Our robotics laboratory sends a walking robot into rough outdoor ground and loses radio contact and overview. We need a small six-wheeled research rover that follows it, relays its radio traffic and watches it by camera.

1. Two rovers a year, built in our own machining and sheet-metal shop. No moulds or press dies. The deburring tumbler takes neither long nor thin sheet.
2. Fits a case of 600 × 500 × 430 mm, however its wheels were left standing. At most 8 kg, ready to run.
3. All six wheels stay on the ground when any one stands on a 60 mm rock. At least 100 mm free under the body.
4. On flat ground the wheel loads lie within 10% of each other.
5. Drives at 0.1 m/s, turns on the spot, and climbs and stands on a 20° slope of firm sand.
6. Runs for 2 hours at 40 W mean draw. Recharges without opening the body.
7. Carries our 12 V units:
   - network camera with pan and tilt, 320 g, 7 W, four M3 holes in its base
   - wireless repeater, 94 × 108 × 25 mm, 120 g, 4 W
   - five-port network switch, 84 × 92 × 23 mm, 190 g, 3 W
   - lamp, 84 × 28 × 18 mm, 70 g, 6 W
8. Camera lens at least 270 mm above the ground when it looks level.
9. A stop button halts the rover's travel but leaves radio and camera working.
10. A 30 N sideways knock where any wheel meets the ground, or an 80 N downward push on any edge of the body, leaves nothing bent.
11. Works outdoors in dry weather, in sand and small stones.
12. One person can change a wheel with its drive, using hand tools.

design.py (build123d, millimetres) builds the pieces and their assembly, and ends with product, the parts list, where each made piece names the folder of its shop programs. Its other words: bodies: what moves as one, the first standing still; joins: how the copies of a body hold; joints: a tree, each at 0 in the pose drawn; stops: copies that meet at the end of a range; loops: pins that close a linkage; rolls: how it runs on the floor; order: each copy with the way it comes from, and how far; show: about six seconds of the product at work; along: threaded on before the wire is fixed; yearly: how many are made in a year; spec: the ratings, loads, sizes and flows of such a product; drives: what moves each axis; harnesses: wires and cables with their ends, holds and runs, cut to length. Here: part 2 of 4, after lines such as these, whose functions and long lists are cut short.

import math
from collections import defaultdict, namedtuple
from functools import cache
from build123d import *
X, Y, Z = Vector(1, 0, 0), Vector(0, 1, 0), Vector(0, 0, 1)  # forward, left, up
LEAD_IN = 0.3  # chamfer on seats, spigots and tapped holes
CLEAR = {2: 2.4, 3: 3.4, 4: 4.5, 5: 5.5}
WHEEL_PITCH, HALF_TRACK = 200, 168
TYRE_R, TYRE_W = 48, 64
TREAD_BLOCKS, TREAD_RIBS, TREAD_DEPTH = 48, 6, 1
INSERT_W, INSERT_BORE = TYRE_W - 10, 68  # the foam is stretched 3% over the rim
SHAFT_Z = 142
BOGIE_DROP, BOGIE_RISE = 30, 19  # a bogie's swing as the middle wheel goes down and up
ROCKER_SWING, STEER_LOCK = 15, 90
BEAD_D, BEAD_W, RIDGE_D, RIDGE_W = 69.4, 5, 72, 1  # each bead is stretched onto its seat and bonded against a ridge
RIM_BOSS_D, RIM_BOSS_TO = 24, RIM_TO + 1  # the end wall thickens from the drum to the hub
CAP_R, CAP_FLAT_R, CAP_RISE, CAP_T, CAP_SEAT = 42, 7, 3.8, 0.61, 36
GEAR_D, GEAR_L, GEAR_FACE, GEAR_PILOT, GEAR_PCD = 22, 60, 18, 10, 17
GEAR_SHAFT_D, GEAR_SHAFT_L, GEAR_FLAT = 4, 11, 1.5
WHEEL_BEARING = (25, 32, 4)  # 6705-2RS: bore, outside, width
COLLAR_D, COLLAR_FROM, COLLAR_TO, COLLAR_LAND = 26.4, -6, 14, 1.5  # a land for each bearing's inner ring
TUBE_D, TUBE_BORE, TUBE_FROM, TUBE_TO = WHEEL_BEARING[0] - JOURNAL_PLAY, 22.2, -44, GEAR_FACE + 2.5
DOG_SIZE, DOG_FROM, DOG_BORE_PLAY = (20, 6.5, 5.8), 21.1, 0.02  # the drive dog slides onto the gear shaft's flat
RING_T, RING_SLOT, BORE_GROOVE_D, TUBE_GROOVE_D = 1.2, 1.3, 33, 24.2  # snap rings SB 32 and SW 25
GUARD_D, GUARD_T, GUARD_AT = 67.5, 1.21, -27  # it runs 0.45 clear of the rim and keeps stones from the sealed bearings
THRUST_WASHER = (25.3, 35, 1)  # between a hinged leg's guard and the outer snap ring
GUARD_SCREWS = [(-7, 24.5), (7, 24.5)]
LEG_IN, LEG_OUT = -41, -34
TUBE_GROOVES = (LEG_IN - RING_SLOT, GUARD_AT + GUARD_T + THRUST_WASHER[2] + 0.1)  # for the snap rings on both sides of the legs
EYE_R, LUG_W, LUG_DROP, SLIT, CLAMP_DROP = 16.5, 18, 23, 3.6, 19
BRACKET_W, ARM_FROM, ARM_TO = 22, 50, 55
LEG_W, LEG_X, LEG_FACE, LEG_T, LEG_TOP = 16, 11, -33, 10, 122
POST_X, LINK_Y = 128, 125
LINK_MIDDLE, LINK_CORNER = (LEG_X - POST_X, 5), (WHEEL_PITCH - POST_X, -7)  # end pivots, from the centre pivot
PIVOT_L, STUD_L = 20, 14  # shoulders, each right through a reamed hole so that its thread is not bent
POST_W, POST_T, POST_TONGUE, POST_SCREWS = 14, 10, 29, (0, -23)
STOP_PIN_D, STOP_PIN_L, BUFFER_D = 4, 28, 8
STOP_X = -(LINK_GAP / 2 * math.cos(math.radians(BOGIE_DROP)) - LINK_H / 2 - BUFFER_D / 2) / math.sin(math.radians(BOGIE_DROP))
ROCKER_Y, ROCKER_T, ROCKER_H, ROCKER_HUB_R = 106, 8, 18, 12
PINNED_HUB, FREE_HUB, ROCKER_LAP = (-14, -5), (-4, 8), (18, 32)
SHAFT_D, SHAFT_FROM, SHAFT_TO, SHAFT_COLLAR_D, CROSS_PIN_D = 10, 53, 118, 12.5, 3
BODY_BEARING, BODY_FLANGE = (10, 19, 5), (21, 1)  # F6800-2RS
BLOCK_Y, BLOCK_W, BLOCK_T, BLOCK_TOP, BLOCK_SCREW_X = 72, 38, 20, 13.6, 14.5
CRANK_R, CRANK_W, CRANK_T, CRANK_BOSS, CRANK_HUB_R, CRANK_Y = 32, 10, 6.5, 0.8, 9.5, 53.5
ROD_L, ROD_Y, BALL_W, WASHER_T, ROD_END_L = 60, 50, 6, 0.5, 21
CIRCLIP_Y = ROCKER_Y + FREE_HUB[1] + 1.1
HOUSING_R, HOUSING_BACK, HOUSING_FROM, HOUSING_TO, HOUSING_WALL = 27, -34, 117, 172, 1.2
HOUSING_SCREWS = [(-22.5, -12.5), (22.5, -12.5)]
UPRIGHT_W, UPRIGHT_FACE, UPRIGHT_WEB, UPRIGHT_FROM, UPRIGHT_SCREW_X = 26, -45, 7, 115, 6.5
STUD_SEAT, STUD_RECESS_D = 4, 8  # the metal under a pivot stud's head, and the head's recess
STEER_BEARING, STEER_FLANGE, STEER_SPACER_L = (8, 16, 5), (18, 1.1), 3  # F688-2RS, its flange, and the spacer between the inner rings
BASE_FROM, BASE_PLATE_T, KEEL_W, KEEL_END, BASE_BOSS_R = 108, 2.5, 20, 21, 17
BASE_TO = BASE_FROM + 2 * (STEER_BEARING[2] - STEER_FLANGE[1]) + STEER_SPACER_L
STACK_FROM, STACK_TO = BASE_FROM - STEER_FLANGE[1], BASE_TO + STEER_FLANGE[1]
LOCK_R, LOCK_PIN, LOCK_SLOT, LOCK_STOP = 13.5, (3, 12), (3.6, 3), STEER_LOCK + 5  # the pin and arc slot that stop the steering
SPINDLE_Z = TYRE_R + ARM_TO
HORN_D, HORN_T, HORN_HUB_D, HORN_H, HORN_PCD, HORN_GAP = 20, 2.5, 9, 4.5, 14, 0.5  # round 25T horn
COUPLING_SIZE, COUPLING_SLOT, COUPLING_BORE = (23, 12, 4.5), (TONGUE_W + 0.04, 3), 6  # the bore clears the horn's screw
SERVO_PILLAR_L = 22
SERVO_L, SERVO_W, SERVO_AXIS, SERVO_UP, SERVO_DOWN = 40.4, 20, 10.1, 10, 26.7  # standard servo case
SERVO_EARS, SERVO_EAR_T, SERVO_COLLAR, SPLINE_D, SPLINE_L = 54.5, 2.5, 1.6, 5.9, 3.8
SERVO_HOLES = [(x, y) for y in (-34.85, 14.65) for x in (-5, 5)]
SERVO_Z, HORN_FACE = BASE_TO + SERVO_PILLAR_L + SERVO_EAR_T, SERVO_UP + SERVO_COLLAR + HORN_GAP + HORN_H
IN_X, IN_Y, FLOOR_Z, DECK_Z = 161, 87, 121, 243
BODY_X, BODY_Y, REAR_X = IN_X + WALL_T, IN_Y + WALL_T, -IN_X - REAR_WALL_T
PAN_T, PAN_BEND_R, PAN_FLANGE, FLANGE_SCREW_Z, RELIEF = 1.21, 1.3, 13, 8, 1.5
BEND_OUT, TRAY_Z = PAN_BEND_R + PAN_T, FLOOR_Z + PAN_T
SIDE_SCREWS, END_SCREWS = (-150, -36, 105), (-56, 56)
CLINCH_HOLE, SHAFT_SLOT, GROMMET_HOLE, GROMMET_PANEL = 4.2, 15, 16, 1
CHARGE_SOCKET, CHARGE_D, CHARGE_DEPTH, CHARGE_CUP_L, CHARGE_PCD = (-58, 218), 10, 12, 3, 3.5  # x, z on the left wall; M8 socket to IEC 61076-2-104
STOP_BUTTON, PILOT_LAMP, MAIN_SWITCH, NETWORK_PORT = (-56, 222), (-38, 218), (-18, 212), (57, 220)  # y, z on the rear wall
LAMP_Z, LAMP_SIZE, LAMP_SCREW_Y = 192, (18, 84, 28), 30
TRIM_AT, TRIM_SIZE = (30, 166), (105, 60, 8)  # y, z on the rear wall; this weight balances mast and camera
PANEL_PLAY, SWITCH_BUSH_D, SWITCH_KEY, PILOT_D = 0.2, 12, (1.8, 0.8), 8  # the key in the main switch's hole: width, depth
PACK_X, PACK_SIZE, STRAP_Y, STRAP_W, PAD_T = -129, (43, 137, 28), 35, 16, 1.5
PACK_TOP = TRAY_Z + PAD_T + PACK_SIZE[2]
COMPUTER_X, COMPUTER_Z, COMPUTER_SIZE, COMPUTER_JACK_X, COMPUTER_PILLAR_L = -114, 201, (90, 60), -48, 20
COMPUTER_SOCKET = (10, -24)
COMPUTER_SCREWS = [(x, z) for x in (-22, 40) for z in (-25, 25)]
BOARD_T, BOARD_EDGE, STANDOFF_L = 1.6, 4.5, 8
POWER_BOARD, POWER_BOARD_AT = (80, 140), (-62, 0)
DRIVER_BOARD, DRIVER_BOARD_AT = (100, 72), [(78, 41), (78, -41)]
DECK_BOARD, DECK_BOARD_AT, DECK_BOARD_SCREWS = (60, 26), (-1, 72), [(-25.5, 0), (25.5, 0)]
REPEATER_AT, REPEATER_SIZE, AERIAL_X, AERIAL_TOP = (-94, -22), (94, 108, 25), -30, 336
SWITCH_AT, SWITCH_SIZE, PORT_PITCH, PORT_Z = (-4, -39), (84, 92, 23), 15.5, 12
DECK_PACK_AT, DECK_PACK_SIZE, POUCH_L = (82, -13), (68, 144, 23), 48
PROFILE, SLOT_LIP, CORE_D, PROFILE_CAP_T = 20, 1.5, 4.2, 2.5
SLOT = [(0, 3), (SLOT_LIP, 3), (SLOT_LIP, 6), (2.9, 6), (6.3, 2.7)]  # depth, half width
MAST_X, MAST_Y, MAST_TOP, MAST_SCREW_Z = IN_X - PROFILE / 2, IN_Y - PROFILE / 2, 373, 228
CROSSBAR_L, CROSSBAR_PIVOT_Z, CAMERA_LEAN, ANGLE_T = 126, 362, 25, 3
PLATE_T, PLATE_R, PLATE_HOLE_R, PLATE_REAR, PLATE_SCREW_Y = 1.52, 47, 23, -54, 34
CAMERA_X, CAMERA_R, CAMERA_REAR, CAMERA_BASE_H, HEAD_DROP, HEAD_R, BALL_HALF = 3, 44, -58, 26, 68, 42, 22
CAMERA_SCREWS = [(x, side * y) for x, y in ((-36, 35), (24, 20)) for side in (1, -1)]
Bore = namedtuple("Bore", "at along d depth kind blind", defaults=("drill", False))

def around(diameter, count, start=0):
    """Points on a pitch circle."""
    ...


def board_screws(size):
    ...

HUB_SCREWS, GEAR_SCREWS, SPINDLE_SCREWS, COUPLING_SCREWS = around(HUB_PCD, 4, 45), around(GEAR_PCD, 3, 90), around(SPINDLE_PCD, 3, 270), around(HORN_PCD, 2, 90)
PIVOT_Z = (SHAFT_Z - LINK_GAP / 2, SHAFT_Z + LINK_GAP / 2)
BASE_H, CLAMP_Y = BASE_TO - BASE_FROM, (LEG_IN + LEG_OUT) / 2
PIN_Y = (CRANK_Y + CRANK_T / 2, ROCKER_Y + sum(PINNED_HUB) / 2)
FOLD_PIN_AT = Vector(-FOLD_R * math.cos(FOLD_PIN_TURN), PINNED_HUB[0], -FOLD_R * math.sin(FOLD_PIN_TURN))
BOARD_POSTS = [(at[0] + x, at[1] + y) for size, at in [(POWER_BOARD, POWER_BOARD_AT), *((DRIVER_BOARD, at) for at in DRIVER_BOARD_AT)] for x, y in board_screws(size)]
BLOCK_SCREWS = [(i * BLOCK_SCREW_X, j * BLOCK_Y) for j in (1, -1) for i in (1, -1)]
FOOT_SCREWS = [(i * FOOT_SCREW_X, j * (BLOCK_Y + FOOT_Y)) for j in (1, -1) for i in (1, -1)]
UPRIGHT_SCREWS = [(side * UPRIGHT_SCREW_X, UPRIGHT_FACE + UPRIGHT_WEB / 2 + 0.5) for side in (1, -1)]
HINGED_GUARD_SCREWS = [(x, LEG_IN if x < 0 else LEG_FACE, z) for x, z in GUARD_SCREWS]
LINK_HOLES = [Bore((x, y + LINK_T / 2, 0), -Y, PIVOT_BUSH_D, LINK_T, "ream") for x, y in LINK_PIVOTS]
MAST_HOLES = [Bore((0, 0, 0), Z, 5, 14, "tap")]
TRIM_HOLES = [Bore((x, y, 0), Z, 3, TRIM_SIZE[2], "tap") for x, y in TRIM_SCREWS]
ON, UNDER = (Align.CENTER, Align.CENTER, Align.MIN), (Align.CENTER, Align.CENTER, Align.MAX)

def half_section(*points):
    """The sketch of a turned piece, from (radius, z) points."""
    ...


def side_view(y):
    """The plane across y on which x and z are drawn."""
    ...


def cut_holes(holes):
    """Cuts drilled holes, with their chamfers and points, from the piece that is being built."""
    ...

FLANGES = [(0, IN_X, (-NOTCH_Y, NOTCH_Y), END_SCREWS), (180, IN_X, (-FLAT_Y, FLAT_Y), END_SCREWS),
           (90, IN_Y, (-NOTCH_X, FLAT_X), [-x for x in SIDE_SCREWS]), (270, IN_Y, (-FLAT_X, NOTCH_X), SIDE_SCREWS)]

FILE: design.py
@cache
def make_trim_weight():
    with BuildPart() as weight:
        Box(*TRIM_SIZE, align=ON)
        cut_holes(TRIM_HOLES)
    return weight.part


def profile_outline():
    """The corners of the slotted profile's section."""
    half = PROFILE / 2
    side = [(half, 1 - half), *((half - deep, -wide) for deep, wide in SLOT), *((half - deep, wide) for deep, wide in SLOT[::-1]), (half, half - 1), (half - 0.3, half - 0.3)]
    return [(x * c - y * s, x * s + y * c) for c, s in ((1, 0), (0, 1), (-1, 0), (0, -1)) for x, y in side]


def profile(length, holes=()):
    with BuildPart() as bar:
        with BuildSketch():
            Polygon(*profile_outline(), align=None)
            Circle(CORE_D / 2, mode=Mode.SUBTRACT)
        extrude(amount=length)
        cut_holes(holes)
    return bar.part


@cache
def make_mast_post():
    return profile(MAST_TOP - TRAY_Z, MAST_HOLES)


@cache
def make_crossbar():
    return profile(CROSSBAR_L)


@cache
def make_camera_plate():
    with BuildPart() as plate:
        with BuildSketch() as plan:
            Polygon((0, 0), (0, 41), (PLATE_REAR, 41), (PLATE_REAR, 28), (-33, 27), (-41, 12), (PLATE_REAR + 3, 11), (PLATE_REAR + 3, 0), align=None)  # a leg and half the tab
            mirror(about=Plane.XZ)
            fillet(plan.vertices().filter_by(lambda v: v.X < -1 and abs(v.Y) > 1), 2.5)
            with Locations((CAMERA_X, 0)):
                Circle(PLATE_R)
            with Locations((-CAMERA_X, 0)):
                Circle(PLATE_HOLE_R, mode=Mode.SUBTRACT)
            with Locations((-34, 0)):
                SlotOverall(10, 4.5, rotation=90, mode=Mode.SUBTRACT)
            with Locations(*CAMERA_SCREWS[:2], (PLATE_REAR + 8, 0)):
                Circle(CLEAR[3] / 2, mode=Mode.SUBTRACT)
            for x, y in CAMERA_SCREWS[2:]:
                with Locations((x, y)):
                    SlotOverall(13, CLEAR[3], rotation=math.copysign(40, -y), mode=Mode.SUBTRACT)
            with Locations((0, PLATE_SCREW_Y), (0, -PLATE_SCREW_Y)):
                Circle(CLEAR[4] / 2, mode=Mode.SUBTRACT)
        extrude(amount=PLATE_T)
    return plate.part


def bare_board(size, screws):
    with BuildPart() as board:
        with BuildSketch():
            Rectangle(*size)
            with Locations(*screws):
                Circle(1.6, mode=Mode.SUBTRACT)
        extrude(amount=BOARD_T)
    return board.part


@cache
def make_power_board():
    return bare_board(POWER_BOARD, board_screws(POWER_BOARD))


@cache
def make_driver_board():
    return bare_board(DRIVER_BOARD, board_screws(DRIVER_BOARD))


@cache
def make_deck_board():
    return bare_board(DECK_BOARD, DECK_BOARD_SCREWS)


# ---------------------------------------------------------------- bought units


@cache
def make_tyre():
    half, bead, rib = TYRE_W / 2, BEAD_D / 2, (TYRE_W - 3) / TREAD_RIBS
    crown = lambda w: TYRE_R - 2.6 * max(abs(w) - rib, 0) ** 2 / (half - rib) ** 2
    ribs = [((k - TREAD_RIBS / 2) * rib + 0.5, (k + 1 - TREAD_RIBS / 2) * rib - 0.5) for k in range(TREAD_RIBS)]
    tread = [p for a, b in ribs for p in ((crown(a) - TREAD_DEPTH, a), (crown(a), a), (crown(b), b), (crown(b) - TREAD_DEPTH, b))]
    sidewall = [(CAP_R + 1, half), (bead, half), (bead, half - BEAD_W), (bead + 2.8, half - BEAD_W), (bead + 2.8, half - 2), (CAP_R + 1, half - 2), (TYRE_R - 2.5, rib)]
    with BuildPart() as tyre:
        revolve(half_section(*tread, *sidewall, *((r, -w) for r, w in sidewall[::-1])))
        groove = half_section((TYRE_R + 1, half), (TYRE_R + 1, -half), *((crown(w) - 0.8 * TREAD_DEPTH, w) for w in (-half, -2 * rib, -rib, rib, 2 * rib, half)))
        with PolarLocations(0, TREAD_BLOCKS, 180 / TREAD_BLOCKS):
            add(Solid.extrude(groove.face().moved(Pos(0, -0.7)), Y * 1.4), mode=Mode.SUBTRACT)
    return tyre.part


@cache
def ring(bore, outside, length):
    with BuildPart() as plain:
        Cylinder(outside / 2, length, align=ON)
        Hole(bore / 2)
    return plain.part


def make_tyre_insert():
    return ring(INSERT_BORE, 2 * CAP_R + 2.6, INSERT_W)


@cache
def make_gear_motor():
    with BuildPart() as motor:
        Cylinder(GEAR_D / 2, GEAR_L, align=UNDER)
        Cylinder(GEAR_PILOT / 2 - 0.01, 2, align=ON)
        for z in (-34.5, -58):  # seams of gearhead, motor and encoder
            revolve(half_section((GEAR_D / 2 - 0.3, z), (GEAR_D / 2, z + 0.3), (GEAR_D / 2, z - 0.3)), mode=Mode.SUBTRACT)
        cut_holes([Bore((0, 0, 2), -Z, GEAR_SHAFT_D + 0.1, 8), *(Bore((x, y, 0), -Z, 2, 4.5) for x, y in GEAR_SCREWS)])
        with Locations((0, 0, -GEAR_L)):  # JST PH socket
            Box(14.2, 4.9, 4.5, align=ON, mode=Mode.SUBTRACT)
    return motor.part


@cache
def make_gear_shaft():
    with BuildPart() as shaft:
        with Locations((0, 0, GEAR_SHAFT_L)):
            Cylinder(GEAR_SHAFT_D / 2 - 0.005, GEAR_SHAFT_L + 5.9, align=UNDER)
        with Locations((GEAR_FLAT, 0, 3)):
            Box(2, GEAR_SHAFT_D, GEAR_SHAFT_L, align=(Align.MIN, Align.CENTER, Align.MIN), mode=Mode.SUBTRACT)
    return shaft.part


@cache
def make_servo():
    middle = SERVO_AXIS - SERVO_L / 2
    with BuildPart() as case:
        with BuildSketch(Plane.XY.offset(-SERVO_DOWN)):
            with Locations((0, middle)):
                RectangleRounded(SERVO_W, SERVO_L, 1)
        extrude(amount=SERVO_DOWN + SERVO_UP)
        with BuildSketch():
            with Locations((0, middle)):
                RectangleRounded(SERVO_W, SERVO_EARS, 1.6)
            with Locations(*SERVO_HOLES):
                Circle(1.7, mode=Mode.SUBTRACT)  # with their brass eyelets
        extrude(amount=SERVO_EAR_T)
        with Locations((0, 0, SERVO_UP)):
            Cylinder(6.5, SERVO_COLLAR, align=ON)
        with Locations((0, -8, SERVO_UP)):
            Cylinder(5, SERVO_COLLAR, align=ON)
        cut_holes([Bore((0, 0, SERVO_UP + SERVO_COLLAR), -Z, SPLINE_D + 0.1, 5)])
    return case.part


SPLINE_END, SPLINE_TAP = SERVO_UP + SERVO_COLLAR + SPLINE_L, 6


def spline(z):
    """The servo's spline of 25 teeth."""
    with BuildSketch(Plane.XY.offset(z)) as teeth:
        Polygon(*[p for pair in zip(around(SPLINE_D - 0.1, 25), around(SPLINE_D - 0.6, 25, 7.2)) for p in pair], align=None)
    return teeth.sketch


@cache
def make_servo_output():
    with BuildPart() as output:
        with Locations((0, 0, SERVO_UP + SERVO_COLLAR)):
            Cylinder(SPLINE_D / 2, 4.9, align=UNDER)
        extrude(spline(SERVO_UP + SERVO_COLLAR), SPLINE_L)
        cut_holes([Bore((0, 0, SPLINE_END), -Z, 3, SPLINE_TAP)])
    return output.part


@cache
def make_servo_horn():
    with BuildPart() as horn:
        with Locations((0, 0, HORN_FACE)):
            Cylinder(HORN_D / 2, HORN_T, align=UNDER)
            Cylinder(HORN_HUB_D / 2, HORN_H, align=UNDER)
        extrude(spline(SERVO_UP + SERVO_COLLAR), SPLINE_L, mode=Mode.SUBTRACT)
        cut_holes([Bore((0, 0, HORN_FACE), -Z, 3.2, HORN_H), *(Bore((x, y, HORN_FACE), -Z, 3, HORN_T) for x, y in around(HORN_PCD, 4))])
    return horn.part


@cache
def inner_ring(bore, outside, width):
    return ring(bore, bore + 0.32 * (outside - bore), width)


@cache
def outer_ring(bore, outside, width, flange=0, thick=0):
    """With its balls and seals, which lie a little below the faces."""
    race, lip, r = (bore + 0.32 * (outside - bore)) / 2 + 0.05, outside / 2 - 0.16 * (outside - bore), outside / 2
    rim = [(flange / 2, 0), (flange / 2, thick), (r, thick)] if flange else [(r, 0)]
    with BuildPart() as outer:
        revolve(half_section((race, 0.3), (lip, 0.3), (lip, 0), *rim, (r, width), (lip, width), (lip, width - 0.3), (race, width - 0.3)))
    return outer.part


@cache
def flanged_bush(bore, outside, length, flange, thick):
    with BuildPart() as bush:
        revolve(half_section((bore / 2 + 0.025, thick), (flange / 2, thick), (flange / 2, 0), (outside / 2, 0), (outside / 2, thick - length), (bore / 2 + 0.025, thick - length)))
    return bush.part


@cache
def snap_ring(bore, outside, thick, gap, lug=0):
    with BuildPart() as clip:
        with BuildSketch():
            Circle(outside / 2)
            if lug:
                with Locations(*[(side * (gap + lug) / 2, -outside / 2) for side in (1, -1)]):
                    Circle(lug / 2 + 0.1)
                    Circle(lug / 4, mode=Mode.SUBTRACT)
            Circle(bore / 2, mode=Mode.SUBTRACT)
            Rectangle(gap, outside, align=(Align.CENTER, Align.MAX), mode=Mode.SUBTRACT)
        extrude(amount=thick)
    return clip.part


def hexagon(flats, z):
    with BuildSketch(Plane.XY.offset(z)) as six:
        RegularPolygon(flats / 2, 6, major_radius=False)
    return six.sketch


@cache
def screw(standard, d, length):
    """ISO 4762 cap, ISO 7380 button and ISO 10642 countersunk screws."""
    r = d / 2
    head, key = {"ISO4762": ([(r, 0), (0.75 * d + 0.5, 0), (0.75 * d + 0.5, 0.9 * d), (0.65 * d + 0.5, d), (0, d)], {3: 2.5, 4: 3}),
                 "ISO7380": ([(r, 0), (0.95 * d, 0), (0.95 * d, 0.08 * d), (0.8 * d, 0.3 * d), (0.45 * d, 0.55 * d), (0, 0.55 * d)], {3: 2, 4: 2.5, 5: 3}),
                 "ISO10642": ([(r, -0.62 * d), (1.12 * d, 0), (0, 0)], {2: 1.3, 3: 2})}[standard]
    with BuildPart() as bolt:
        revolve(half_section((0, -length), (0.76 * r, -length), (r, 0.12 * d - length), *head))
        extrude(hexagon(key[d], head[-1][1]), -0.4 * d, mode=Mode.SUBTRACT)
    return bolt.part


@cache
def nut(d, flats, height):
    with BuildPart() as six:
        extrude(hexagon(flats, 0), height)
        Hole(d / 2)
    return six.part


@cache
def lock_nut(d, flats, height, overall):
    """ISO 10511, with its nylon ring."""
    with BuildPart() as locking:
        extrude(hexagon(flats, 0), height)
        Cylinder(0.47 * flats, overall, align=ON)
        chamfer(locking.edges().group_by(Axis.Z)[-1], 0.07 * flats)
        Hole(d / 2)
    return locking.part


@cache
def make_pivot_nut():
    with BuildPart() as flanged:
        add(lock_nut(3, 5.5, 3.1, 4.7))
        add(ring(3, 7.5, 0.7))
    return flanged.part


Shoulder = namedtuple("Shoulder", "thread tip neck_d neck head_d head key")
SHOULDERS = {4: Shoulder(3, 7, 2.2, 1.5, 7, 3, 2), 8: Shoulder(6, 11, 4.6, 2.5, 13, 5.5, 4)}


@cache
def shoulder_screw(d, length):
    s = SHOULDERS[d]
    r, screwed, neck, head, top, c = d / 2 - 0.01, s.thread / 2, s.neck_d / 2, s.head_d / 2, length + s.head, LEAD_IN  # ground to h8
    with BuildPart() as pivot:
        revolve(half_section((0, -s.tip), (screwed - c, -s.tip), (screwed, c - s.tip), (screwed, -s.neck), (neck, -s.neck), (neck, 0), (r, 0), (r, length),
                             (head, length), (head, top - c), (head - c, top), (0, top)))
        extrude(hexagon(s.key, top), -s.head / 2, mode=Mode.SUBTRACT)
    return pivot.part


@cache
def make_servo_pillar():
    with BuildPart() as pillar:
        extrude(hexagon(5.5, 0), SERVO_PILLAR_L)
        Cylinder(1.5, 6, align=UNDER)
        cut_holes([Bore((0, 0, SERVO_PILLAR_L), -Z, 3, 8)])
    return pillar.part


@cache
def make_clinch_nut():
    with BuildPart() as clinch:
        revolve(half_section((1.5, -0.9), (CLINCH_HOLE / 2, -0.9), (CLINCH_HOLE / 2, 0), (3.15, 0), (3.15, 1.5), (1.5, 1.5)))
    return clinch.part


@cache
def make_slot_nut():
    with BuildPart() as tee:
        with BuildSketch(Plane.YZ.offset(-4)):
            Polygon((-4, 0), (-4, -2.4), (-2.7, -3.7), (2.7, -3.7), (4, -2.4), (4, 0), (2.8, 0), (2.8, 0.8), (-2.8, 0.8), (-2.8, 0), align=None)
        extrude(amount=11.5)
        with Locations((5, 0, SLOT_LIP - SLOT[-1][0] + 1.5)):  # the sprung ball presses on the slot's floor and holds the nut where it is put
            Sphere(1.54)
        Cylinder(2, 10, mode=Mode.SUBTRACT)
    return tee.part


@cache
def make_rod_end():
    with BuildPart() as eye:
        Cylinder(6, 4.5)
        with Locations(Plane.YZ.offset(5)):
            Cylinder(3.25, ROD_END_L - 5, align=ON)
        with BuildSketch(Plane.YZ.offset(ROD_END_L)):
            RegularPolygon(3.5, 6, major_radius=False)
        extrude(amount=-3)
        cut_holes([Bore((ROD_END_L, 0, 0), -X, 3, 10)])
        Sphere(4, mode=Mode.SUBTRACT)
    return eye.part


@cache
def make_rod_ball():
    with BuildPart() as ball:
        Sphere(3.97)
        Box(8, 8, BALL_W, mode=Mode.INTERSECT)
        Hole(1.51)
    return ball.part


@cache
def grommet(hole, bore, panel):
    r, lip = hole / 2, hole / 2 + 2
    half = [(bore / 2, 2), (lip - 0.8, 2), (lip, 1.2), (lip, 0.8), (lip - 0.8, 0), (r, 0)]
    with BuildPart() as rubber:
        revolve(half_section(*half, *((x, -panel - z) for x, z in half[::-1])))
    return rubber.part


@cache
def make_tie_mount():
    with BuildPart() as mount:
        Box(12.5, 12.5, 1.2, align=ON)
        fillet(mount.edges().filter_by(Axis.Z), 1.5)
        Box(7, 4, 3.6, align=ON)
        with Locations((0, 0, 1.2)):
            Box(3.4, 4, 1.3, align=ON, mode=Mode.SUBTRACT)
    return mount.part


@cache
def make_profile_cap():
    with BuildPart() as cap:
        Box(PROFILE, PROFILE, PROFILE_CAP_T, align=ON)
        fillet(cap.edges().filter_by(Axis.Z), 1.5)
        chamfer(cap.edges().group_by(Axis.Z)[-1], 0.6)
        Cylinder(CORE_D / 2 + 0.04, 6, align=UNDER)
    return cap.part


@cache
def make_angle_bracket():
    with BuildPart() as angle:
        with BuildSketch():
            Polygon((0, 0), (PROFILE, 0), (PROFILE, ANGLE_T), (ANGLE_T, PROFILE), (0, PROFILE), align=None)
        extrude(amount=9, both=True)
        with Locations((ANGLE_T, ANGLE_T)):
            Box(PROFILE, PROFILE, 13, align=(Align.MIN, Align.MIN, Align.CENTER), mode=Mode.SUBTRACT)
        cut_holes([Bore((PROFILE / 2, 0, 0), Y, CLEAR[4], ANGLE_T), Bore((0, PROFILE / 2, 0), X, CLEAR[4], ANGLE_T)])
    return angle.part


RJ45, BARREL = (11.7, 8, 13), (5.5, 9.5)  # IEC 60603-7 plug: width, height, depth; DC plug 5.5 x 2.1: diameter, depth
BOOT_L, BARREL_GRIP_L = 20, 20
REPEATER_LAN, REPEATER_DC, AERIAL_SOCKET = (Plane((x, REPEATER_SIZE[1] / 2, PORT_Z), X, Y) for x in (-8, 24, AERIAL_X))
SWITCH_PORTS = [Plane(((k - 2) * PORT_PITCH, -SWITCH_SIZE[1] / 2, PORT_Z), X, -Y) for k in range(5)]
SWITCH_DC = Plane((28, SWITCH_SIZE[1] / 2, PORT_Z), X, Y)
DECK_PACK_SOCKET = Plane((-24, -DECK_PACK_SIZE[1] / 2, DECK_PACK_SIZE[2] / 2), X, -Y)
CAMERA_LAN, CAMERA_DC = (Plane((CAMERA_REAR, y, -14), Y, -X) for y in (-24, 28))
COMPUTER_LAN = Plane((COMPUTER_JACK_X, NETWORK_PORT[1] - COMPUTER_Z, IN_Y - COMPUTER_PILLAR_L - NETWORK_PORT[0]), Y, -X)


def cut_sockets(network=(), power=()):
    for mouth in network:
        with Locations(mouth):
            Box(*RJ45, align=UNDER, mode=Mode.SUBTRACT)
            with Locations((0, -RJ45[1] / 2, -2)):  # the latch's recess
                Box(6.2, 1.2, 6, align=UNDER, mode=Mode.SUBTRACT)
    for mouth in power:
        with Locations(mouth):
            Cylinder(BARREL[0] / 2, BARREL[1], align=UNDER, mode=Mode.SUBTRACT)


SEAM = 0.5  # width and depth of the joint between two shells of a case


def cut_seam(case, plane):
    """Grooves the case that is being built all round, where the plane crosses it."""
    outline = section(case, plane, mode=Mode.PRIVATE).face().outer_wire()
    extrude(Face(outline, [outline.offset_2d(-SEAM)]), SEAM / 2, both=True, mode=Mode.SUBTRACT)


@cache
def make_network_plug():
    with BuildPart() as plug:
        Box(*RJ45, align=UNDER)
        with BuildSketch(Plane.YZ):  # latch
            Polygon((-RJ45[1] / 2, -2), (-RJ45[1] / 2 - 0.5, -2), (-RJ45[1] / 2, -7), align=None)
        extrude(amount=3, both=True)
        for z, wide, high, r in ((0, 13.5, 10.5, 2), (9, 13.5, 10.5, 2), (14, 8, 8, 3.5), (BOOT_L, 6.5, 6.5, 3)):
            with BuildSketch(Plane.XY.offset(z)):
                RectangleRounded(wide, high, r)
        loft(ruled=True)
    return plug.part


@cache
def make_power_plug():
    with BuildPart() as plug:
        revolve(half_section((0, -BARREL[1]), (BARREL[0] / 2, -BARREL[1]), (BARREL[0] / 2, 0), (4.5, 0), (4.5, 11), (2.5, BARREL_GRIP_L), (0, BARREL_GRIP_L)))
    return plug.part


@cache
def make_repeater():
    with BuildPart() as case:
        Box(*REPEATER_SIZE, align=ON)
        fillet(case.edges().filter_by(Axis.X).group_by(Axis.Y)[0], 10)
        fillet(case.faces().filter_by(Axis.X).edges(), 1.5)
        for side in (1, -1):  # side cheeks
            cut_seam(case.part, Plane.YZ.offset(side * (REPEATER_SIZE[0] / 2 - 2.5)))
        with Locations((0, 12 - REPEATER_SIZE[1] / 2, REPEATER_SIZE[2])), GridLocations(12, 1, 4, 1):  # lamps
            Box(5, 2, 1, mode=Mode.SUBTRACT)
        cut_sockets([REPEATER_LAN], [REPEATER_DC])
        with Locations(AERIAL_SOCKET):  # RP-SMA
            Cylinder(3.175, 6, align=ON)
    return case.part


@cache
def make_aerial():
    top = AERIAL_TOP - DECK_Z - PAD_T - PORT_Z
    with BuildPart() as aerial:
        revolve(half_section((0, -5), (4, -5), (5, -4), (5, 18), (4.2, 20), (3.2, top - 2), (2, top), (0, top)))
        with Locations(Plane.XZ):
            Cylinder(4.5, 11, align=ON)
        cut_holes([Bore((0, -11, 0), Y, 6.35, 6.5)])
    return aerial.part


@cache
def make_network_switch():
    with BuildPart() as case:
        Box(*SWITCH_SIZE, align=ON)
        fillet(case.edges().filter_by(Axis.Y), 1.5)
        for side in (1, -1):  # the cover ends at the front and back panels
            cut_seam(case.part, side_view(side * (SWITCH_SIZE[1] / 2 - 1.5)))
        with BuildSketch(SWITCH_PORTS[2]):  # the gap round the block of jacks, and two lamps over each
            Rectangle(5 * PORT_PITCH + SEAM, 14 + SEAM)
            Rectangle(5 * PORT_PITCH - SEAM, 14 - SEAM, mode=Mode.SUBTRACT)
            with Locations((0, 5.3)), GridLocations(PORT_PITCH, 1, 5, 1), GridLocations(9, 1, 2, 1):
                Rectangle(2.7, 1.4)
        extrude(amount=-SEAM, mode=Mode.SUBTRACT)
        cut_sockets(SWITCH_PORTS, [SWITCH_DC])
        with Locations((SWITCH_SIZE[0] / 2, 0, PORT_Z)), GridLocations(1, 7, 1, 9):  # vents
            Box(2, 2.5, 12, mode=Mode.SUBTRACT)
    return case.part


@cache
def make_deck_battery():
    wide, long, high = DECK_PACK_SIZE
    with BuildPart() as pack:
        Box(*DECK_PACK_SIZE, align=ON)
        fillet(pack.edges(), 4)
        cut_seam(pack.part, Plane.XY.offset(high - 6))
        with BuildPart() as pouch:  # the pouch's flap, and its stud
            with Locations((0, long / 2 + 2 - POUCH_L / 2, 0)):
                Box(wide + 4, POUCH_L, high + 2.5, align=ON)
            fillet(pouch.edges(), 3)
        with Locations((0, long / 2 - POUCH_L / 2 - 2, high + 2.5)):
            Cone(5, 4, 1.5, align=ON)
        with Locations((18, long / 2 - 16, high + 2.5)), GridLocations(6, 1, 4, 1):  # charge lamps
            Cylinder(1.2, 1, mode=Mode.SUBTRACT)
        with Locations(DECK_PACK_SOCKET):  # Mega-Fit, two poles
            Box(7.2, 13.2, 11, align=UNDER, mode=Mode.SUBTRACT)
    return pack.part


@cache
def make_main_battery():
    with BuildPart() as pack:
        Box(*PACK_SIZE, align=ON)
        fillet(pack.edges().filter_by(Axis.Y), 2)
    return pack.part


@cache
def make_battery_strap():
    with BuildPart() as strap:
        with BuildSketch(Plane.XZ):
            RectangleRounded(PACK_SIZE[0] + 2, PACK_TOP - FLOOR_Z + 2, 1.2)
            Rectangle(PACK_SIZE[0], PACK_TOP - FLOOR_Z, mode=Mode.SUBTRACT)
        extrude(amount=STRAP_W / 2, both=True)
    return strap.part


@cache
def pad(length, width):
    with BuildPart() as soft:
        Box(length, width, PAD_T, align=ON)
    return soft.part


@cache
def make_computer():
    with BuildPart() as computer:
        add(bare_board(COMPUTER_SIZE, COMPUTER_SCREWS))
        with Locations((0, 0, BOARD_T)):
            for x, y, size in ((COMPUTER_JACK_X + 10.5, NETWORK_PORT[1] - COMPUTER_Z, (21, 16, 15.5)), (5, 4, (22, 22, 6)), (27, 6, (10, 20, 1.2)), (-18, -8, (9, 9, 1.2)), (*COMPUTER_SOCKET, (13.6, 7, 7))):
                with Locations((x, y)):  # jack, processor with its sink, memory, network chip, supply socket
                    Box(*size, align=ON)
        with Locations((*COMPUTER_SOCKET, BOARD_T + 7)):  # JST XH
            Box(12.4, 5.8, 5, align=UNDER, mode=Mode.SUBTRACT)
        cut_sockets([COMPUTER_LAN])
    return computer.part


@cache
def make_lamp():
    deep, wide, high = LAMP_SIZE
    with BuildPart() as lamp:
        with BuildSketch():
            RectangleRounded(wide, high, 6)
        extrude(amount=deep)
        with Locations((0, 0, deep)), GridLocations(26, 1, 3, 1):  # reflectors
            Cone(3, 11, 9, align=UNDER, mode=Mode.SUBTRACT)
        cut_holes([Bore((side * LAMP_SCREW_Y, 0, 0), Z, 3, 7.5) for side in (1, -1)])
    return lamp.part


@cache
def make_camera_base():
    with BuildPart() as base:
        with BuildSketch():
            with BuildLine():
                FilletPolyline((CAMERA_X, CAMERA_R), (CAMERA_REAR, CAMERA_R), (CAMERA_REAR, -CAMERA_R), (CAMERA_X, -CAMERA_R), radius=3)
                ThreePointArc((CAMERA_X, -CAMERA_R), (CAMERA_X + CAMERA_R, 0), (CAMERA_X, CAMERA_R))
            make_face()
        extrude(amount=-CAMERA_BASE_H)
        fillet(base.edges().group_by(Axis.Z)[0], 2.5)
        cut_seam(base.part, Plane.XY.offset(-8))
        with BuildSketch():  # sunk field for the type label
            with Locations((-15, 0)):
                RectangleRounded(11, 26, 1.5)
        extrude(amount=-SEAM, mode=Mode.SUBTRACT)
        cut_sockets([CAMERA_LAN], [CAMERA_DC])
        with Locations((CAMERA_REAR, 3, -14)):  # alarm terminals
            Box(5, 26, 9, mode=Mode.SUBTRACT)
        cut_holes([*(Bore((x, y, 0), -Z, 3, 6) for x, y in CAMERA_SCREWS), *(Bore((0, side * PLATE_SCREW_Y, 0), -Z, 10, 3) for side in (1, -1)),
                   Bore((CAMERA_X, 0, -CAMERA_BASE_H), Z, 20.2, 10)])
    return base.part


@cache
def make_camera_yoke():
    top = HEAD_DROP - CAMERA_BASE_H - 0.3
    with BuildPart() as yoke:
        with BuildSketch(Plane.XZ):
            with BuildLine():
                RadiusArc((0, -HEAD_R), (HEAD_R, 0), -HEAD_R)
                TangentArc((HEAD_R, 0), (HEAD_R - 6, top), tangent=(0, 1))
                Polyline((HEAD_R - 6, top), (10, top), (10, top + 10.2), (0, top + 10.2), (0, -HEAD_R))
            make_face()
        revolve()
        with Locations((0, 0, HEAD_R - 3)):
            Box(3 * HEAD_R, 2 * BALL_HALF + 0.6, 3 * HEAD_R, align=UNDER, mode=Mode.SUBTRACT)
        Cylinder(5.1, 2 * BALL_HALF + 12.2, rotation=(90, 0, 0), mode=Mode.SUBTRACT)
    return yoke.part


@cache
def make_camera_head():
    r = HEAD_R - 3.5
    with BuildPart() as head:
        Sphere(r, rotation=(90, 0, 180))
        with Locations((r - 6, 0, 0)):
            Box(2 * r, 2 * BALL_HALF, 2 * r + 2, align=(Align.MAX, Align.CENTER, Align.CENTER), mode=Mode.INTERSECT)
        Cylinder(5, 2 * BALL_HALF + 12, rotation=(90, 0, 0))
        cut_holes([Bore((r - 6, 0, 0), -X, 16, 3), *(Bore((r - 6, y, z), -X, 5, 1.5) for y, z in around(29, 10))])  # lens and infrared lamps
    return head.part


TOGGLE_CASE, TOGGLE_BUSH_L, TOGGLE_PIVOT, TOGGLE_TAB_L, TOGGLE_TAB_PITCH, SWITCH_THROW = (17.5, 29, 20), 12, 7.8, 8, 9.5, 13
TOGGLE_X = 4 - IN_X  # its case stands back from the wall, on a second nut
STOP_DEPTH, STOP_TAB_L, STOP_TAB_PITCH, STOP_TRAVEL, PILOT_DEPTH = 18, 5, 5, 1.5, 18


@cache
def make_main_switch():
    with BuildPart() as case:
        Box(*TOGGLE_CASE, align=UNDER)
        Cylinder(SWITCH_BUSH_D / 2, TOGGLE_BUSH_L, align=ON)
        with Locations((0, SWITCH_BUSH_D / 2)):
            Box(SWITCH_KEY[0] + 0.1, 2 * SWITCH_KEY[1] + 0.2, TOGGLE_BUSH_L, align=ON, mode=Mode.SUBTRACT)
        with Locations((0, 0, -TOGGLE_CASE[2]), (0, -TOGGLE_TAB_PITCH, -TOGGLE_CASE[2])):  # 6.3 x 0.8 spade tabs
            Box(6.3, 0.8, TOGGLE_TAB_L, align=UNDER)
        cut_holes([Bore((0, 0, TOGGLE_BUSH_L), -Z, 8.7, 9)])
    return case.part


@cache
def make_switch_lever():
    with BuildPart() as lever:
        Sphere(4.3)
        revolve(half_section((0, 0), (2, 0), (3, 18.7), (2.6, 20.2), (1.5, 21.3), (0, 21.7)))
    return lever.part


@cache
def make_stop_switch():
    with BuildPart() as case:
        revolve(half_section((0, -STOP_DEPTH), (5, -STOP_DEPTH), (5, -12), (6, -12), (6, 0), (7, 0), (7, 0.7), (6.2, 1.5), (4.55, 1.5), (4.55, -8), (0, -8)))
        with Locations((0, 0, -STOP_DEPTH)), GridLocations(1, STOP_TAB_PITCH, 1, 2):
            Box(2.2, 0.5, STOP_TAB_L, align=UNDER)
    return case.part


@cache
def make_stop_button():
    with BuildPart() as button:
        revolve(half_section((0, -6), (4.5, -6), (4.5, 3.5), (6, 3.5), (6, 7), (4.5, 8.5), (0, 9)))
    return button.part


@cache
def make_pilot_lamp():
    with BuildPart() as lamp:
        revolve(half_section((0, -PILOT_DEPTH), (PILOT_D / 2, -PILOT_DEPTH), (PILOT_D / 2, 0), (5, 0), (5, 1), (4.5, 1.5), (2.5, 1.5), (1.6, 2.5), (0, 2.5)))
    return lamp.part


CHARGE_PINS = dict(zip("1234", around(CHARGE_PCD, 4, 45)))


@cache
def make_charge_socket():
    r = CHARGE_D / 2
    with BuildPart() as jack:
        revolve(half_section((0, -CHARGE_DEPTH), (r, -CHARGE_DEPTH), (r, 0), (6.5, 0), (6.5, 2.6), (6.1, 3), (4, 3), (4, -4), (2.7, -4), (2.7, 2.5), (0, 2.5)))
        with Locations(*[(x, y, -CHARGE_DEPTH) for x, y in CHARGE_PINS.values()]):  # solder cups
            Cylinder(0.7, CHARGE_CUP_L, align=UNDER)
        cut_holes([Bore((x, y, 2.5), -Z, 1, 7) for x, y in CHARGE_PINS.values()])
    return jack.part


@cache
def dowel(d, length):
    with BuildPart() as pin:
        Cylinder(d / 2, length, align=ON)
        chamfer(pin.edges().filter_by(GeomType.CIRCLE), d / 10)
    return pin.part


@cache
def make_threaded_rod():
    with BuildPart() as rod:
        Cylinder(1.5, ROD_L - 2 * (ROD_END_L - 8), align=UNDER)
    return rod.part


# ---------------------------------------------------------------- where each copy sits, what moves it, and the order of assembly

AT, BODIES, JOINS, JOINTS, LOOPS, STOPS, DRIVES, WHEELS, NAMED, TIES = defaultdict(list), defaultdict(list, body=[]), [], [], [], [], [], [], {}, {}


class Bench:
    """A sub-assembly: its frame in the rover, and the steps that build it."""

    def __init__(self, name, frame=Location()):
        self.name, self.frame, self.steps = name, frame, []

    def point(self, *p):
        return [round(v, 3) for v in (self.frame * Pos(*p)).position]

    def way(self, v):
        return [round(c, 5) for c in (self.frame * Pos(v)).position - self.frame.position]

    def place(self, piece, body, at=Location()):
        AT[piece].append(self.frame * at)
        BODIES[body].append(copy := f"{piece}-{len(AT[piece])}")
        return copy

    def step(self, copies, way, travel):
        self.steps.append({"put": copies, "from": self.way(way), "travel": travel})
        return copies

    def put(self, piece, body, way, travel, *places):
        return self.step([self.place(piece, body, at) for at in places or [Location()]], way, travel)

    def take(self, group, way, travel):
        self.steps.append({"group": group.name, "steps": group.steps})
        self.step(["@" + group.name], way, travel)

    def bearing(self, piece, inner, outer, way, travel, at):
        return self.step([self.place(piece + " inner ring", inner, at), self.place(piece + " outer ring", outer, at)], way, travel)

    def tie(self, key, host, body, at, path=None):
        """Sticks a tie mount on; the cable lies along its x."""
        copy = self.place("Tie mount", body, at)
        self.steps.append({"put": [copy], "path": [self.way(Plane(at).z_dir * 8), self.way(path or Plane(at).z_dir * 20)]})
        join("glue", host, copy)
        TIES[key] = (copy, Plane(self.frame * at))

    def hinge(self, name, on, moves, at, axis, **more):
        JOINTS.append({"name": name, "type": "hinge", "on": on, "moves": moves, "at": self.point(*at), "axis": self.way(axis), **more})

    def loop(self, a, b, at, axis):
        LOOPS.append({"between": [a, b], "at": self.point(*at), "axis": self.way(axis)})


def facing(way, *at):
    """A place whose z points that way; its y is up, where it can be."""
    return Plane(at, x_dir=Z.cross(way) if abs(way.Z) < 0.9 else X * way.Z, z_dir=way).location


def join(how, host, *copies):
    JOINS.extend([copy, host, how] for copy in copies)


# In wheels, steering, suspension and differential each screw without a lock nut takes medium threadlocker, which is not listed as a join


def wheel_unit(name, centre, leg):
    """Motor, tube, bearings, rim and tyre. centre has y outward."""
    wheel, b = name + " wheel", Bench(name + " wheel unit", centre * facing(Y, 0, 0, 0))
    face = Pos(0, 0, GEAR_FACE)
    tube, = b.put("Motor tube", leg, Z, 10)
    motor = b.step([b.place("Gear motor", leg, face), b.place("Gear motor shaft", wheel, face)], -Z, 85)
    b.put("Motor screw", leg, Z, 20, *[Pos(x, y, TUBE_TO) for x, y in GEAR_SCREWS])
    b.put("Drive dog", wheel, Z, 15, Pos(0, 0, DOG_FROM))
    b.put("Drive hub", wheel, Z, 20)
    # The outboard bearing is pressed home by its outer ring on the bench; all else slides, so the wheel comes apart at the snap ring
    housed = Bench(name + " sleeve with bearing", b.frame)
    sleeve, = housed.put("Bearing sleeve", wheel, Z, 10)
    join("press", sleeve, housed.bearing("Wheel bearing", leg, wheel, -Z, 40, Pos(0, 0, COLLAR_TO))[1])
    b.take(housed, Z, 65)
    b.bearing("Wheel bearing", leg, wheel, -Z, 45, Pos(0, 0, COLLAR_FROM - WHEEL_BEARING[2]))
    b.put("Bore snap ring", wheel, -Z, 45, Pos(0, 0, COLLAR_FROM - WHEEL_BEARING[2] - RING_T))
    shod = Bench(name + " rim with tyre", b.frame)
    rim, = shod.put("Rim", wheel, Z, 10)
    insert, = shod.put("Tyre insert", wheel, Z, 70, Pos(0, 0, -INSERT_W / 2))
    tyre, = shod.put("Tyre", wheel, Z, 75)
    b.take(shod, Z, 85)
    b.put("Button screw M3x10", wheel, Z, 30, *[Pos(x, y, RIM_BOSS_TO) for x, y in HUB_SCREWS])
    b.put("Wheel cap", wheel, Z, 20, facing(-Z, 0, 0, CAP_SEAT))
    b.put("Wheel nut", wheel, Z, 15, Pos(0, 0, CAP_SEAT + CAP_T))
    join("glue", rim, tyre)
    join("press", rim, insert)
    b.hinge(wheel, leg, wheel, (0, 0, 0), Z * b.way(Z)[1])
    DRIVES.append({"joint": wheel, "by": motor, "rated": 0.35, "peak": 1, "speed": 120})
    WHEELS.append([wheel, tyre])
    NAMED[name, "motor"], NAMED[name, "tube"] = motor[0], tube
    return b

def fit_guard(b, body, screws):
    """The stone guard with its nuts, on a leg whose frame is the wheel's centre."""
    disc = Bench(body + " guard", b.frame * facing(Y, 0, GUARD_AT, 0))
    guard, = disc.put("Stone guard", body, Z, 10)
    join("press", guard, *disc.put("Clinch nut", body, Z, 10, *[Pos(x, y, GUARD_T) for x, y in GUARD_SCREWS]))
    b.take(disc, Y, 50)
    for at in screws:
        b.put("Sunk screw M3x20" if at[1] == LEG_IN else "Sunk screw M3x10", body, -Y, 30, facing(-Y, *at))


def fit_wheel(b, name, body, leg, hinged=False):
    unit = wheel_unit(name, b.frame, body)
    if hinged:  # the hinged leg is caught between this washer and the clamped leg
        unit.put("Tube snap ring", body, -Z, 30, Pos(0, 0, TUBE_GROOVES[1]))
        unit.put("Thrust washer", body, -Z, 30, Pos(0, 0, TUBE_GROOVES[1] - THRUST_WASHER[2]))
    b.take(unit, Y, 100)
    b.put("Tube snap ring", body, -Y, 15, facing(-Y, 0, LEG_IN, 0))
    b.put("Cap screw M3x16", body, X, 65, facing(X, LUG_W / 2, CLAMP_Y, -CLAMP_DROP))
    join("clamp", NAMED[name, "tube"], leg)
    NAMED[name, "leg"] = leg


HOUSING_TIES = {"top": (-12, -26, 30), "branch": (14, -13, 10)}  # toward the rover's end, y, heading
WALL_TIES, FLOOR_TIES = {"rear": (37, 170), "middle": (48, 200), "front": (56, 185)}, (8, 140)
DECK_TIES = {"Deck battery": (-10, 207), "Deck supply": (-10, 222)}
ROCKER_TIE_X, LEG_TIE_Z, KNEE_TIE_Z = 104, 42, 104


def corner_unit(name, foot, end):
    """Steering gear and wheel of one corner. foot is on the ground under the steering axis; end says which way the rover ends."""
    fixed, fork, b = name + " upright", name + " fork", Bench(name + " corner", foot)
    base, = b.put("Steering base", fixed, Z, 10, Pos(0, 0, BASE_FROM))
    lower = b.bearing("Steering bearing", fork, fixed, -Z, 15, Pos(0, 0, STACK_FROM))
    b.put("Spindle", fork, -Z, 30, Pos(0, 0, SPINDLE_Z))
    b.put("Bearing spacer", fork, Z, 20, Pos(0, 0, STACK_FROM + STEER_BEARING[2]))
    upper = b.bearing("Steering bearing", fork, fixed, Z, 15, facing(-Z, 0, 0, STACK_TO))
    b.put("Spindle circlip", fork, Z, 30, Pos(0, 0, STACK_TO))
    b.put("Servo pillar", fixed, Z, 15, *[Pos(x, y, BASE_TO) for x, y in SERVO_HOLES])
    drive = Bench(name + " servo", foot * facing(-Z, 0, 0, SERVO_Z))
    servo = drive.step([drive.place("Servo", fixed), drive.place("Servo output", fork)], Z, 10)
    drive.put("Servo horn", fork, Z, 15)
    drive.put("Button screw M3x6", fork, Z, 15, Pos(0, 0, HORN_FACE))
    drive.put("Servo coupling", fork, Z, 15, coupling := Location((0, 0, HORN_FACE), 90))
    drive.put("Sunk screw M3x8", fork, Z, 15, *[coupling * Pos(x, y, COUPLING_SIZE[2]) for x, y in COUPLING_SCREWS])
    b.take(drive, Z, 30)
    b.put("Button screw M3x8", fixed, Z, 45, *[Pos(x, y, SERVO_Z) for x, y in SERVO_HOLES])
    studded = Bench(name + " upright with studs", foot * Pos(0, UPRIGHT_FACE))
    NAMED[name, "upright"], = studded.put("Corner upright", fixed, Z, 10, Pos(0, 0, UPRIGHT_FROM))
    studs = studded.put("Pivot stud", fixed, Y, 35, *[facing(Y, 0, STUD_SEAT - STUD_L, z) for z in PIVOT_Z])
    join("glue", NAMED[name, "upright"], *studs)  # retaining compound: the housing covers their sockets
    b.take(studded, -Y, 20)
    b.put("Button screw M3x12", fixed, -Z, 30, *[facing(-Z, x, y, BASE_FROM) for x, y in UPRIGHT_SCREWS])
    housing, = b.put("Steering housing", fixed, Z, 65, Pos(0, 0, HOUSING_FROM))
    b.put("Button screw M3x8", fixed, -Z, 35, *[facing(-Z, x, y, BASE_TO - BASE_PLATE_T) for x, y in HOUSING_SCREWS])
    for key, (x, y, turn) in HOUSING_TIES.items():
        b.tie((name, key), housing, fixed, Location((end * x, y, HOUSING_TO), end * turn))
    b.frame = foot * Pos(0, 0, TYRE_R)
    arm = Bench(name + " bracket", b.frame)
    bracket, = arm.put("Wheel bracket", fork, Z, 10)
    join("press", bracket, *arm.put("Steering stop pin", fork, Z, 15, Pos(0, -LOCK_R, ARM_FROM)))
    b.take(arm, -Z, 20)
    b.put("Sunk screw M3x8", fork, -Z, 90, *[facing(-Z, x, y, ARM_FROM) for x, y in SPINDLE_SCREWS])
    fit_guard(b, fork, [(x, LEG_IN, z) for x, z in GUARD_SCREWS])
    b.hinge(name + " steering", fixed, fork, (0, 0, ARM_TO), Z, range=[-STEER_LOCK, STEER_LOCK])
    fit_wheel(b, name, fork, bracket)
    b.tie((name, "leg"), bracket, fork, facing(-Y, 0, LEG_IN, LEG_TIE_Z))
    join("press", base, lower[1], upper[1])
    DRIVES.append({"joint": name + " steering", "by": servo, "rated": 0.33, "peak": 1, "speed": 60})
    NAMED[name, "servo"] = servo[0]
    return b


def bushed(piece, body, frame, holes, bush="Pivot bush"):
    """A link or lever with a flanged bush pressed into each end of its H7 pivot holes."""
    b = Bench(body, frame)
    host, = b.put(piece, body, Z, 10)
    for way, deep in ((-holes[0].along, 0), (holes[0].along, holes[0].depth)):
        join("press", host, *b.put(bush, body, way, 25, *[facing(way, *(Vector(h.at) + h.along * deep)) for h in holes]))
    NAMED[body] = host
    return b


def lock_pivots(b, body, way, *ends):
    """A flanged nut against the end of each shoulder, which leaves the link free. It is seated with 0.3 N m; its nylon ring locks it."""
    b.put("Pivot nut", body, way, 12, *[facing(way, *at) for at in ends])


def fit_pivots(b, body, x, head):
    """The two shoulder screws of a post or a middle leg, heads outward."""
    ends = [(x, head - PIVOT_L, z) for z in PIVOT_Z]
    screws = b.put("Pivot screw", body, Y, 110, *[facing(Y, *at) for at in ends])
    lock_pivots(b, body, -Y, *ends)
    return screws


def rocker_half(name, frame, end):
    """Half a rocker with its bogie post and stop. frame is on the body shaft, with x toward the post."""
    body, b = name + " rocker", Bench(name + " rocker", frame)
    rocker, = b.put("Pinned rocker" if end > 0 else "Free rocker", body, Y, 10)
    if end < 0:
        for way, y in zip((-Y, Y), FREE_HUB):
            join("press", rocker, *b.put("Rocker bush", body, way, 20, facing(way, 0, y, 0)))
    else:
        NAMED[name, "fold pin"], = b.put("Fold pin", body, Y, 30, facing(Y, *FOLD_PIN_AT))
        join("press", rocker, NAMED[name, "fold pin"])
    post, = b.put("Bogie post", body, Y, 20, Pos(POST_X, ROCKER_T / 2))
    pin, = b.put("Stop pin", body, Y, 30, facing(Y, POST_X + STOP_X, -ROCKER_T / 2, 0))
    b.put("Cap screw M3x16", body, -Y, 35, *[facing(-Y, POST_X + x, -ROCKER_T / 2, 0) for x in POST_SCREWS])
    NAMED[name, "buffer"], = b.put("Stop buffer", body, Y, 20, facing(Y, POST_X + STOP_X, LINK_Y - ROCKER_Y - BUFFER_D / 2, 0))
    b.tie((name, "rocker"), rocker, body, facing(Z * end, ROCKER_TIE_X, -2, end * ROCKER_H / 2))
    join("press", post, pin)
    join("press", pin, NAMED[name, "buffer"])
    NAMED[body] = rocker
    return b


def fit_side(rover, side, turn):
    """One side's suspension. Both sides are alike, turned half round; end 1 is the half that is pinned to the body shaft."""
    frame = Rot(0, 0, turn)
    b, linkage = Bench(side, frame), Bench(side + " linkage", frame * Pos(0, HALF_TRACK, TYRE_R))
    b.steps = rover.steps
    names = {end: f"{side} {'front' if end * b.way(X)[0] > 0 else 'rear'}" for end in (1, -1)}
    pinned, flip = names[1] + " rocker", {1: Location(), -1: Rot(0, 180, 0)}
    # Hinges of the linkage that give no range have the one that its loops and these stops leave them
    b.hinge(side + " body pivot", "body", pinned, (0, BLOCK_Y, SHAFT_Z), Y, range=[-ROCKER_SWING, ROCKER_SWING], holds_by="load", lifted=True)
    b.hinge(side + " rocker joint", pinned, names[-1] + " rocker", (0, ROCKER_Y, SHAFT_Z), Y)
    b.take(rocker_half(names[-1], frame * Pos(0, ROCKER_Y, SHAFT_Z) * flip[-1], -1), Y, 50)
    b.put("Shaft circlip", pinned, Y, 25, facing(Y, 0, CIRCLIP_Y, SHAFT_Z))

    # The middle legs meet on the motor tube
    clamped, hinged = names[1] + " middle leg", names[-1] + " middle leg"
    other_leg, = linkage.put("Hinged leg", hinged, Y, 10)
    join("press", other_leg, *linkage.put("Leg bush", hinged, -Y, 20, facing(Y, 0, LEG_FACE, 0)))
    fit_guard(linkage, hinged, HINGED_GUARD_SCREWS)
    leg, = linkage.put("Clamped leg", clamped, -Y, 30)
    for end, name in names.items():
        lower, upper = name + " lower link", name + " upper link"
        b.hinge(name + " bogie", name + " rocker", upper, (end * POST_X, LINK_Y, PIVOT_Z[1]), Y * end, range=[-BOGIE_DROP, BOGIE_RISE], holds_by="load", lifted=True)
        b.hinge(lower, name + " rocker", lower, (end * POST_X, LINK_Y, PIVOT_Z[0]), Y * end)
        for body, (x, y) in ((name + " middle leg", LINK_MIDDLE), (name + " upright", LINK_CORNER)):
            b.hinge(body, upper, body, (end * (POST_X + x), LINK_Y + y, PIVOT_Z[1]), Y * end)
            b.loop(lower, body, (end * (POST_X + x), LINK_Y + y, PIVOT_Z[0]), Y)
    linkage.loop(hinged, clamped, (0, (LEG_FACE + GUARD_AT) / 2, 0), Y)
    fit_wheel(linkage, side + " middle", clamped, leg, hinged=True)
    linkage.tie((side + " middle", "top"), leg, clamped, facing(Y, LEG_X, LEG_FACE + LEG_T, KNEE_TIE_Z) * Rot(0, 0, 90), Y * 70)
    linkage.tie((side + " middle", "leg"), leg, clamped, facing(-Y, LEG_X, LEG_IN, LEG_TIE_Z))

    linkage.frame = frame
    for end, name in names.items():
        for level, z in zip(("lower", "upper"), PIVOT_Z):
            linkage.take(bushed("Bogie link", f"{name} {level} link", frame * Pos(end * POST_X, LINK_Y, z) * flip[end], LINK_HOLES), -Y, 35)
        join("glue", leg if end > 0 else other_leg, *fit_pivots(linkage, name + " middle leg", end * LEG_X, HALF_TRACK + LEG_FACE + LEG_T))  # retaining compound: they stay in as studs
        linkage.take(corner_unit(name, frame * Pos(end * WHEEL_PITCH, HALF_TRACK), end), Y, 100)
        lock_pivots(linkage, name + " upright", -Y, *[(end * WHEEL_PITCH, HALF_TRACK + UPRIGHT_FACE + STUD_SEAT - STUD_L, z) for z in PIVOT_Z])
        STOPS.append({"joint": name + " bogie", "at": -BOGIE_DROP, "between": [NAMED[name + " upper link"], NAMED[name, "buffer"]]})
        STOPS.append({"joint": name + " bogie", "at": BOGIE_RISE, "between": [NAMED[names[1], "fold pin"], NAMED[names[-1] + " rocker"]]})
    b.take(linkage, Y, 40)
    for end, name in names.items():
        fit_pivots(b, name + " rocker", end * POST_X, ROCKER_Y + ROCKER_T / 2 + PIVOT_L)


SIDES = [("left", 0, "left front rocker", 1), ("right", 180, "right rear rocker", -1)]  # name, turn, the body on its shaft, sign of y


def body_axle(side, turn, rocker):
    """Pinned rocker, shaft, bearing block and crank. The spring pins go in on the bench press, each hole lined up by a drift and its hub backed in a vee"""
    b = Bench(side + " axle", Rot(0, 0, turn) * Pos(0, 0, SHAFT_Z))
    b.put("Body shaft", rocker, Y, 10, facing(Y, 0, SHAFT_FROM, 0))
    b.take(rocker_half(rocker.removesuffix(" rocker"), b.frame * Pos(0, ROCKER_Y), 1), Y, 35)
    join("press", NAMED[rocker], *b.put("Rocker pin", rocker, Z, 45, Pos(0, PIN_Y[1], -ROCKER_HUB_R)))
    block = Bench(side + " bearing block", b.frame * Pos(0, BLOCK_Y))
    host, = block.put("Bearing block", "body", Z, 10)
    rings = [block.bearing("Body bearing", rocker, "body", way, 15, facing(-way, *(way * (BLOCK_T / 2 + BODY_FLANGE[1])))) for way in (Y, -Y)]
    join("press", host, *[outer for _, outer in rings])
    b.take(block, -Y, 35)
    NAMED[side, "crank"], = b.put("Crank", rocker, -Y, 12, Pos(0, CRANK_Y))
    join("press", NAMED[side, "crank"], *b.put("Crank pin", rocker, -X, 70, facing(X, -9, PIN_Y[0], 0)))
    return b


def clinch_flanges(b, host, place):
    """Presses the nuts into a pan's flanges."""
    pan_bench = Bench(host, place)
    for turn, out, _, nuts in FLANGES:
        copies = [pan_bench.place("Clinch nut", "body", Rot(0, 0, turn) * facing(-X, out - PAN_T, s, FLANGE_SCREW_Z)) for s in nuts]
        b.steps.append({"put": copies, "path": [pan_bench.way(X.rotate(Axis.Z, turn) * -6), pan_bench.way(Z * 20)]})
        join("press", host, *copies)


def fit_tray(b):
    """Floor, axles, mast posts, main battery and boards."""
    tray, = b.put("Floor tray", "body", Z, 10, Pos(0, 0, FLOOR_Z))
    clinch_flanges(b, tray, Pos(0, 0, FLOOR_Z))
    join("press", tray, *b.put("Board standoff", "body", -Z, 15, *[Pos(x, y, FLOOR_Z) for x, y in BOARD_POSTS]))
    for key, x in zip(("near", "far"), FLOOR_TIES):
        b.tie(("Lamp", key), tray, "body", Pos(x, 0, TRAY_Z))
    for side, turn, rocker, _ in SIDES:
        b.take(body_axle(side, turn, rocker), Z, 70)
    b.put("Button screw M4x8", "body", -Z, 15, *[facing(-Z, x, y, FLOOR_Z) for x, y in BLOCK_SCREWS])
    b.put("Button screw M3x6", "body", -Z, 15, *[facing(-Z, x, y, FLOOR_Z) for x, y in FOOT_SCREWS])
    NAMED["posts"] = b.put("Mast post", "body", Z, 40, *[Pos(MAST_X, sign * MAST_Y, TRAY_Z) for sign in (1, -1)])
    b.put("Mast screw", "body", -Z, 20, *[facing(-Z, MAST_X, sign * MAST_Y, FLOOR_Z) for sign in (1, -1)])
    b.put("Slot nut", "body", Z, 160, *[slot_nut_at(way, sign, MAST_SCREW_Z) for sign in (1, -1) for way in (X, Y * sign)])
    join("glue", tray, *b.put("Battery pad", "body", Z, 260, Pos(PACK_X, 0, TRAY_Z)))
    pack, = b.put("Main battery", "body", Z, 260, Pos(PACK_X, 0, TRAY_Z + PAD_T))
    for sign in (1, -1):
        strap = b.place("Battery strap", "body", Pos(PACK_X, sign * STRAP_Y, (FLOOR_Z + PACK_TOP) / 2))
        b.steps.append({"put": [strap], "in_place": "threaded"})
        join("tie", pack, strap)  # the strap closes on its own hooks and loops
        join("tie", tray, strap)
    b.put("Power board", "body", Z, 260, Pos(*POWER_BOARD_AT, FLOOR_Z + STANDOFF_L))
    b.put("Driver board", "body", Z, 260, *[Pos(*at, FLOOR_Z + STANDOFF_L) for at in DRIVER_BOARD_AT])
    NAMED["board screws"] = b.put("Button screw M3x6", "body", Z, 260, *[Pos(x, y, FLOOR_Z + STANDOFF_L + BOARD_T) for x, y in BOARD_POSTS])


def slot_nut_at(way, sign, z):
    return Plane(Vector(MAST_X, sign * MAST_Y, z) + way * (PROFILE / 2 - SLOT_LIP), x_dir=-Z, z_dir=way).location


COMPUTER_PLACE = facing(-Y, COMPUTER_X, IN_Y - COMPUTER_PILLAR_L, COMPUTER_Z)


def screw_walls(b, z):
    """One row of screws through all four walls into a pan."""
    for sign in (1, -1):
        b.put("Wall screw M3x6", "body", Y * sign, 120, *[facing(Y * sign, x, sign * BODY_Y, z) for x in SIDE_SCREWS])
    for way, x in ((X, BODY_X), (-X, REAR_X)):
        b.put("Wall screw M3x6", "body", way, 100, *[facing(way, x, y, z) for y in END_SCREWS])
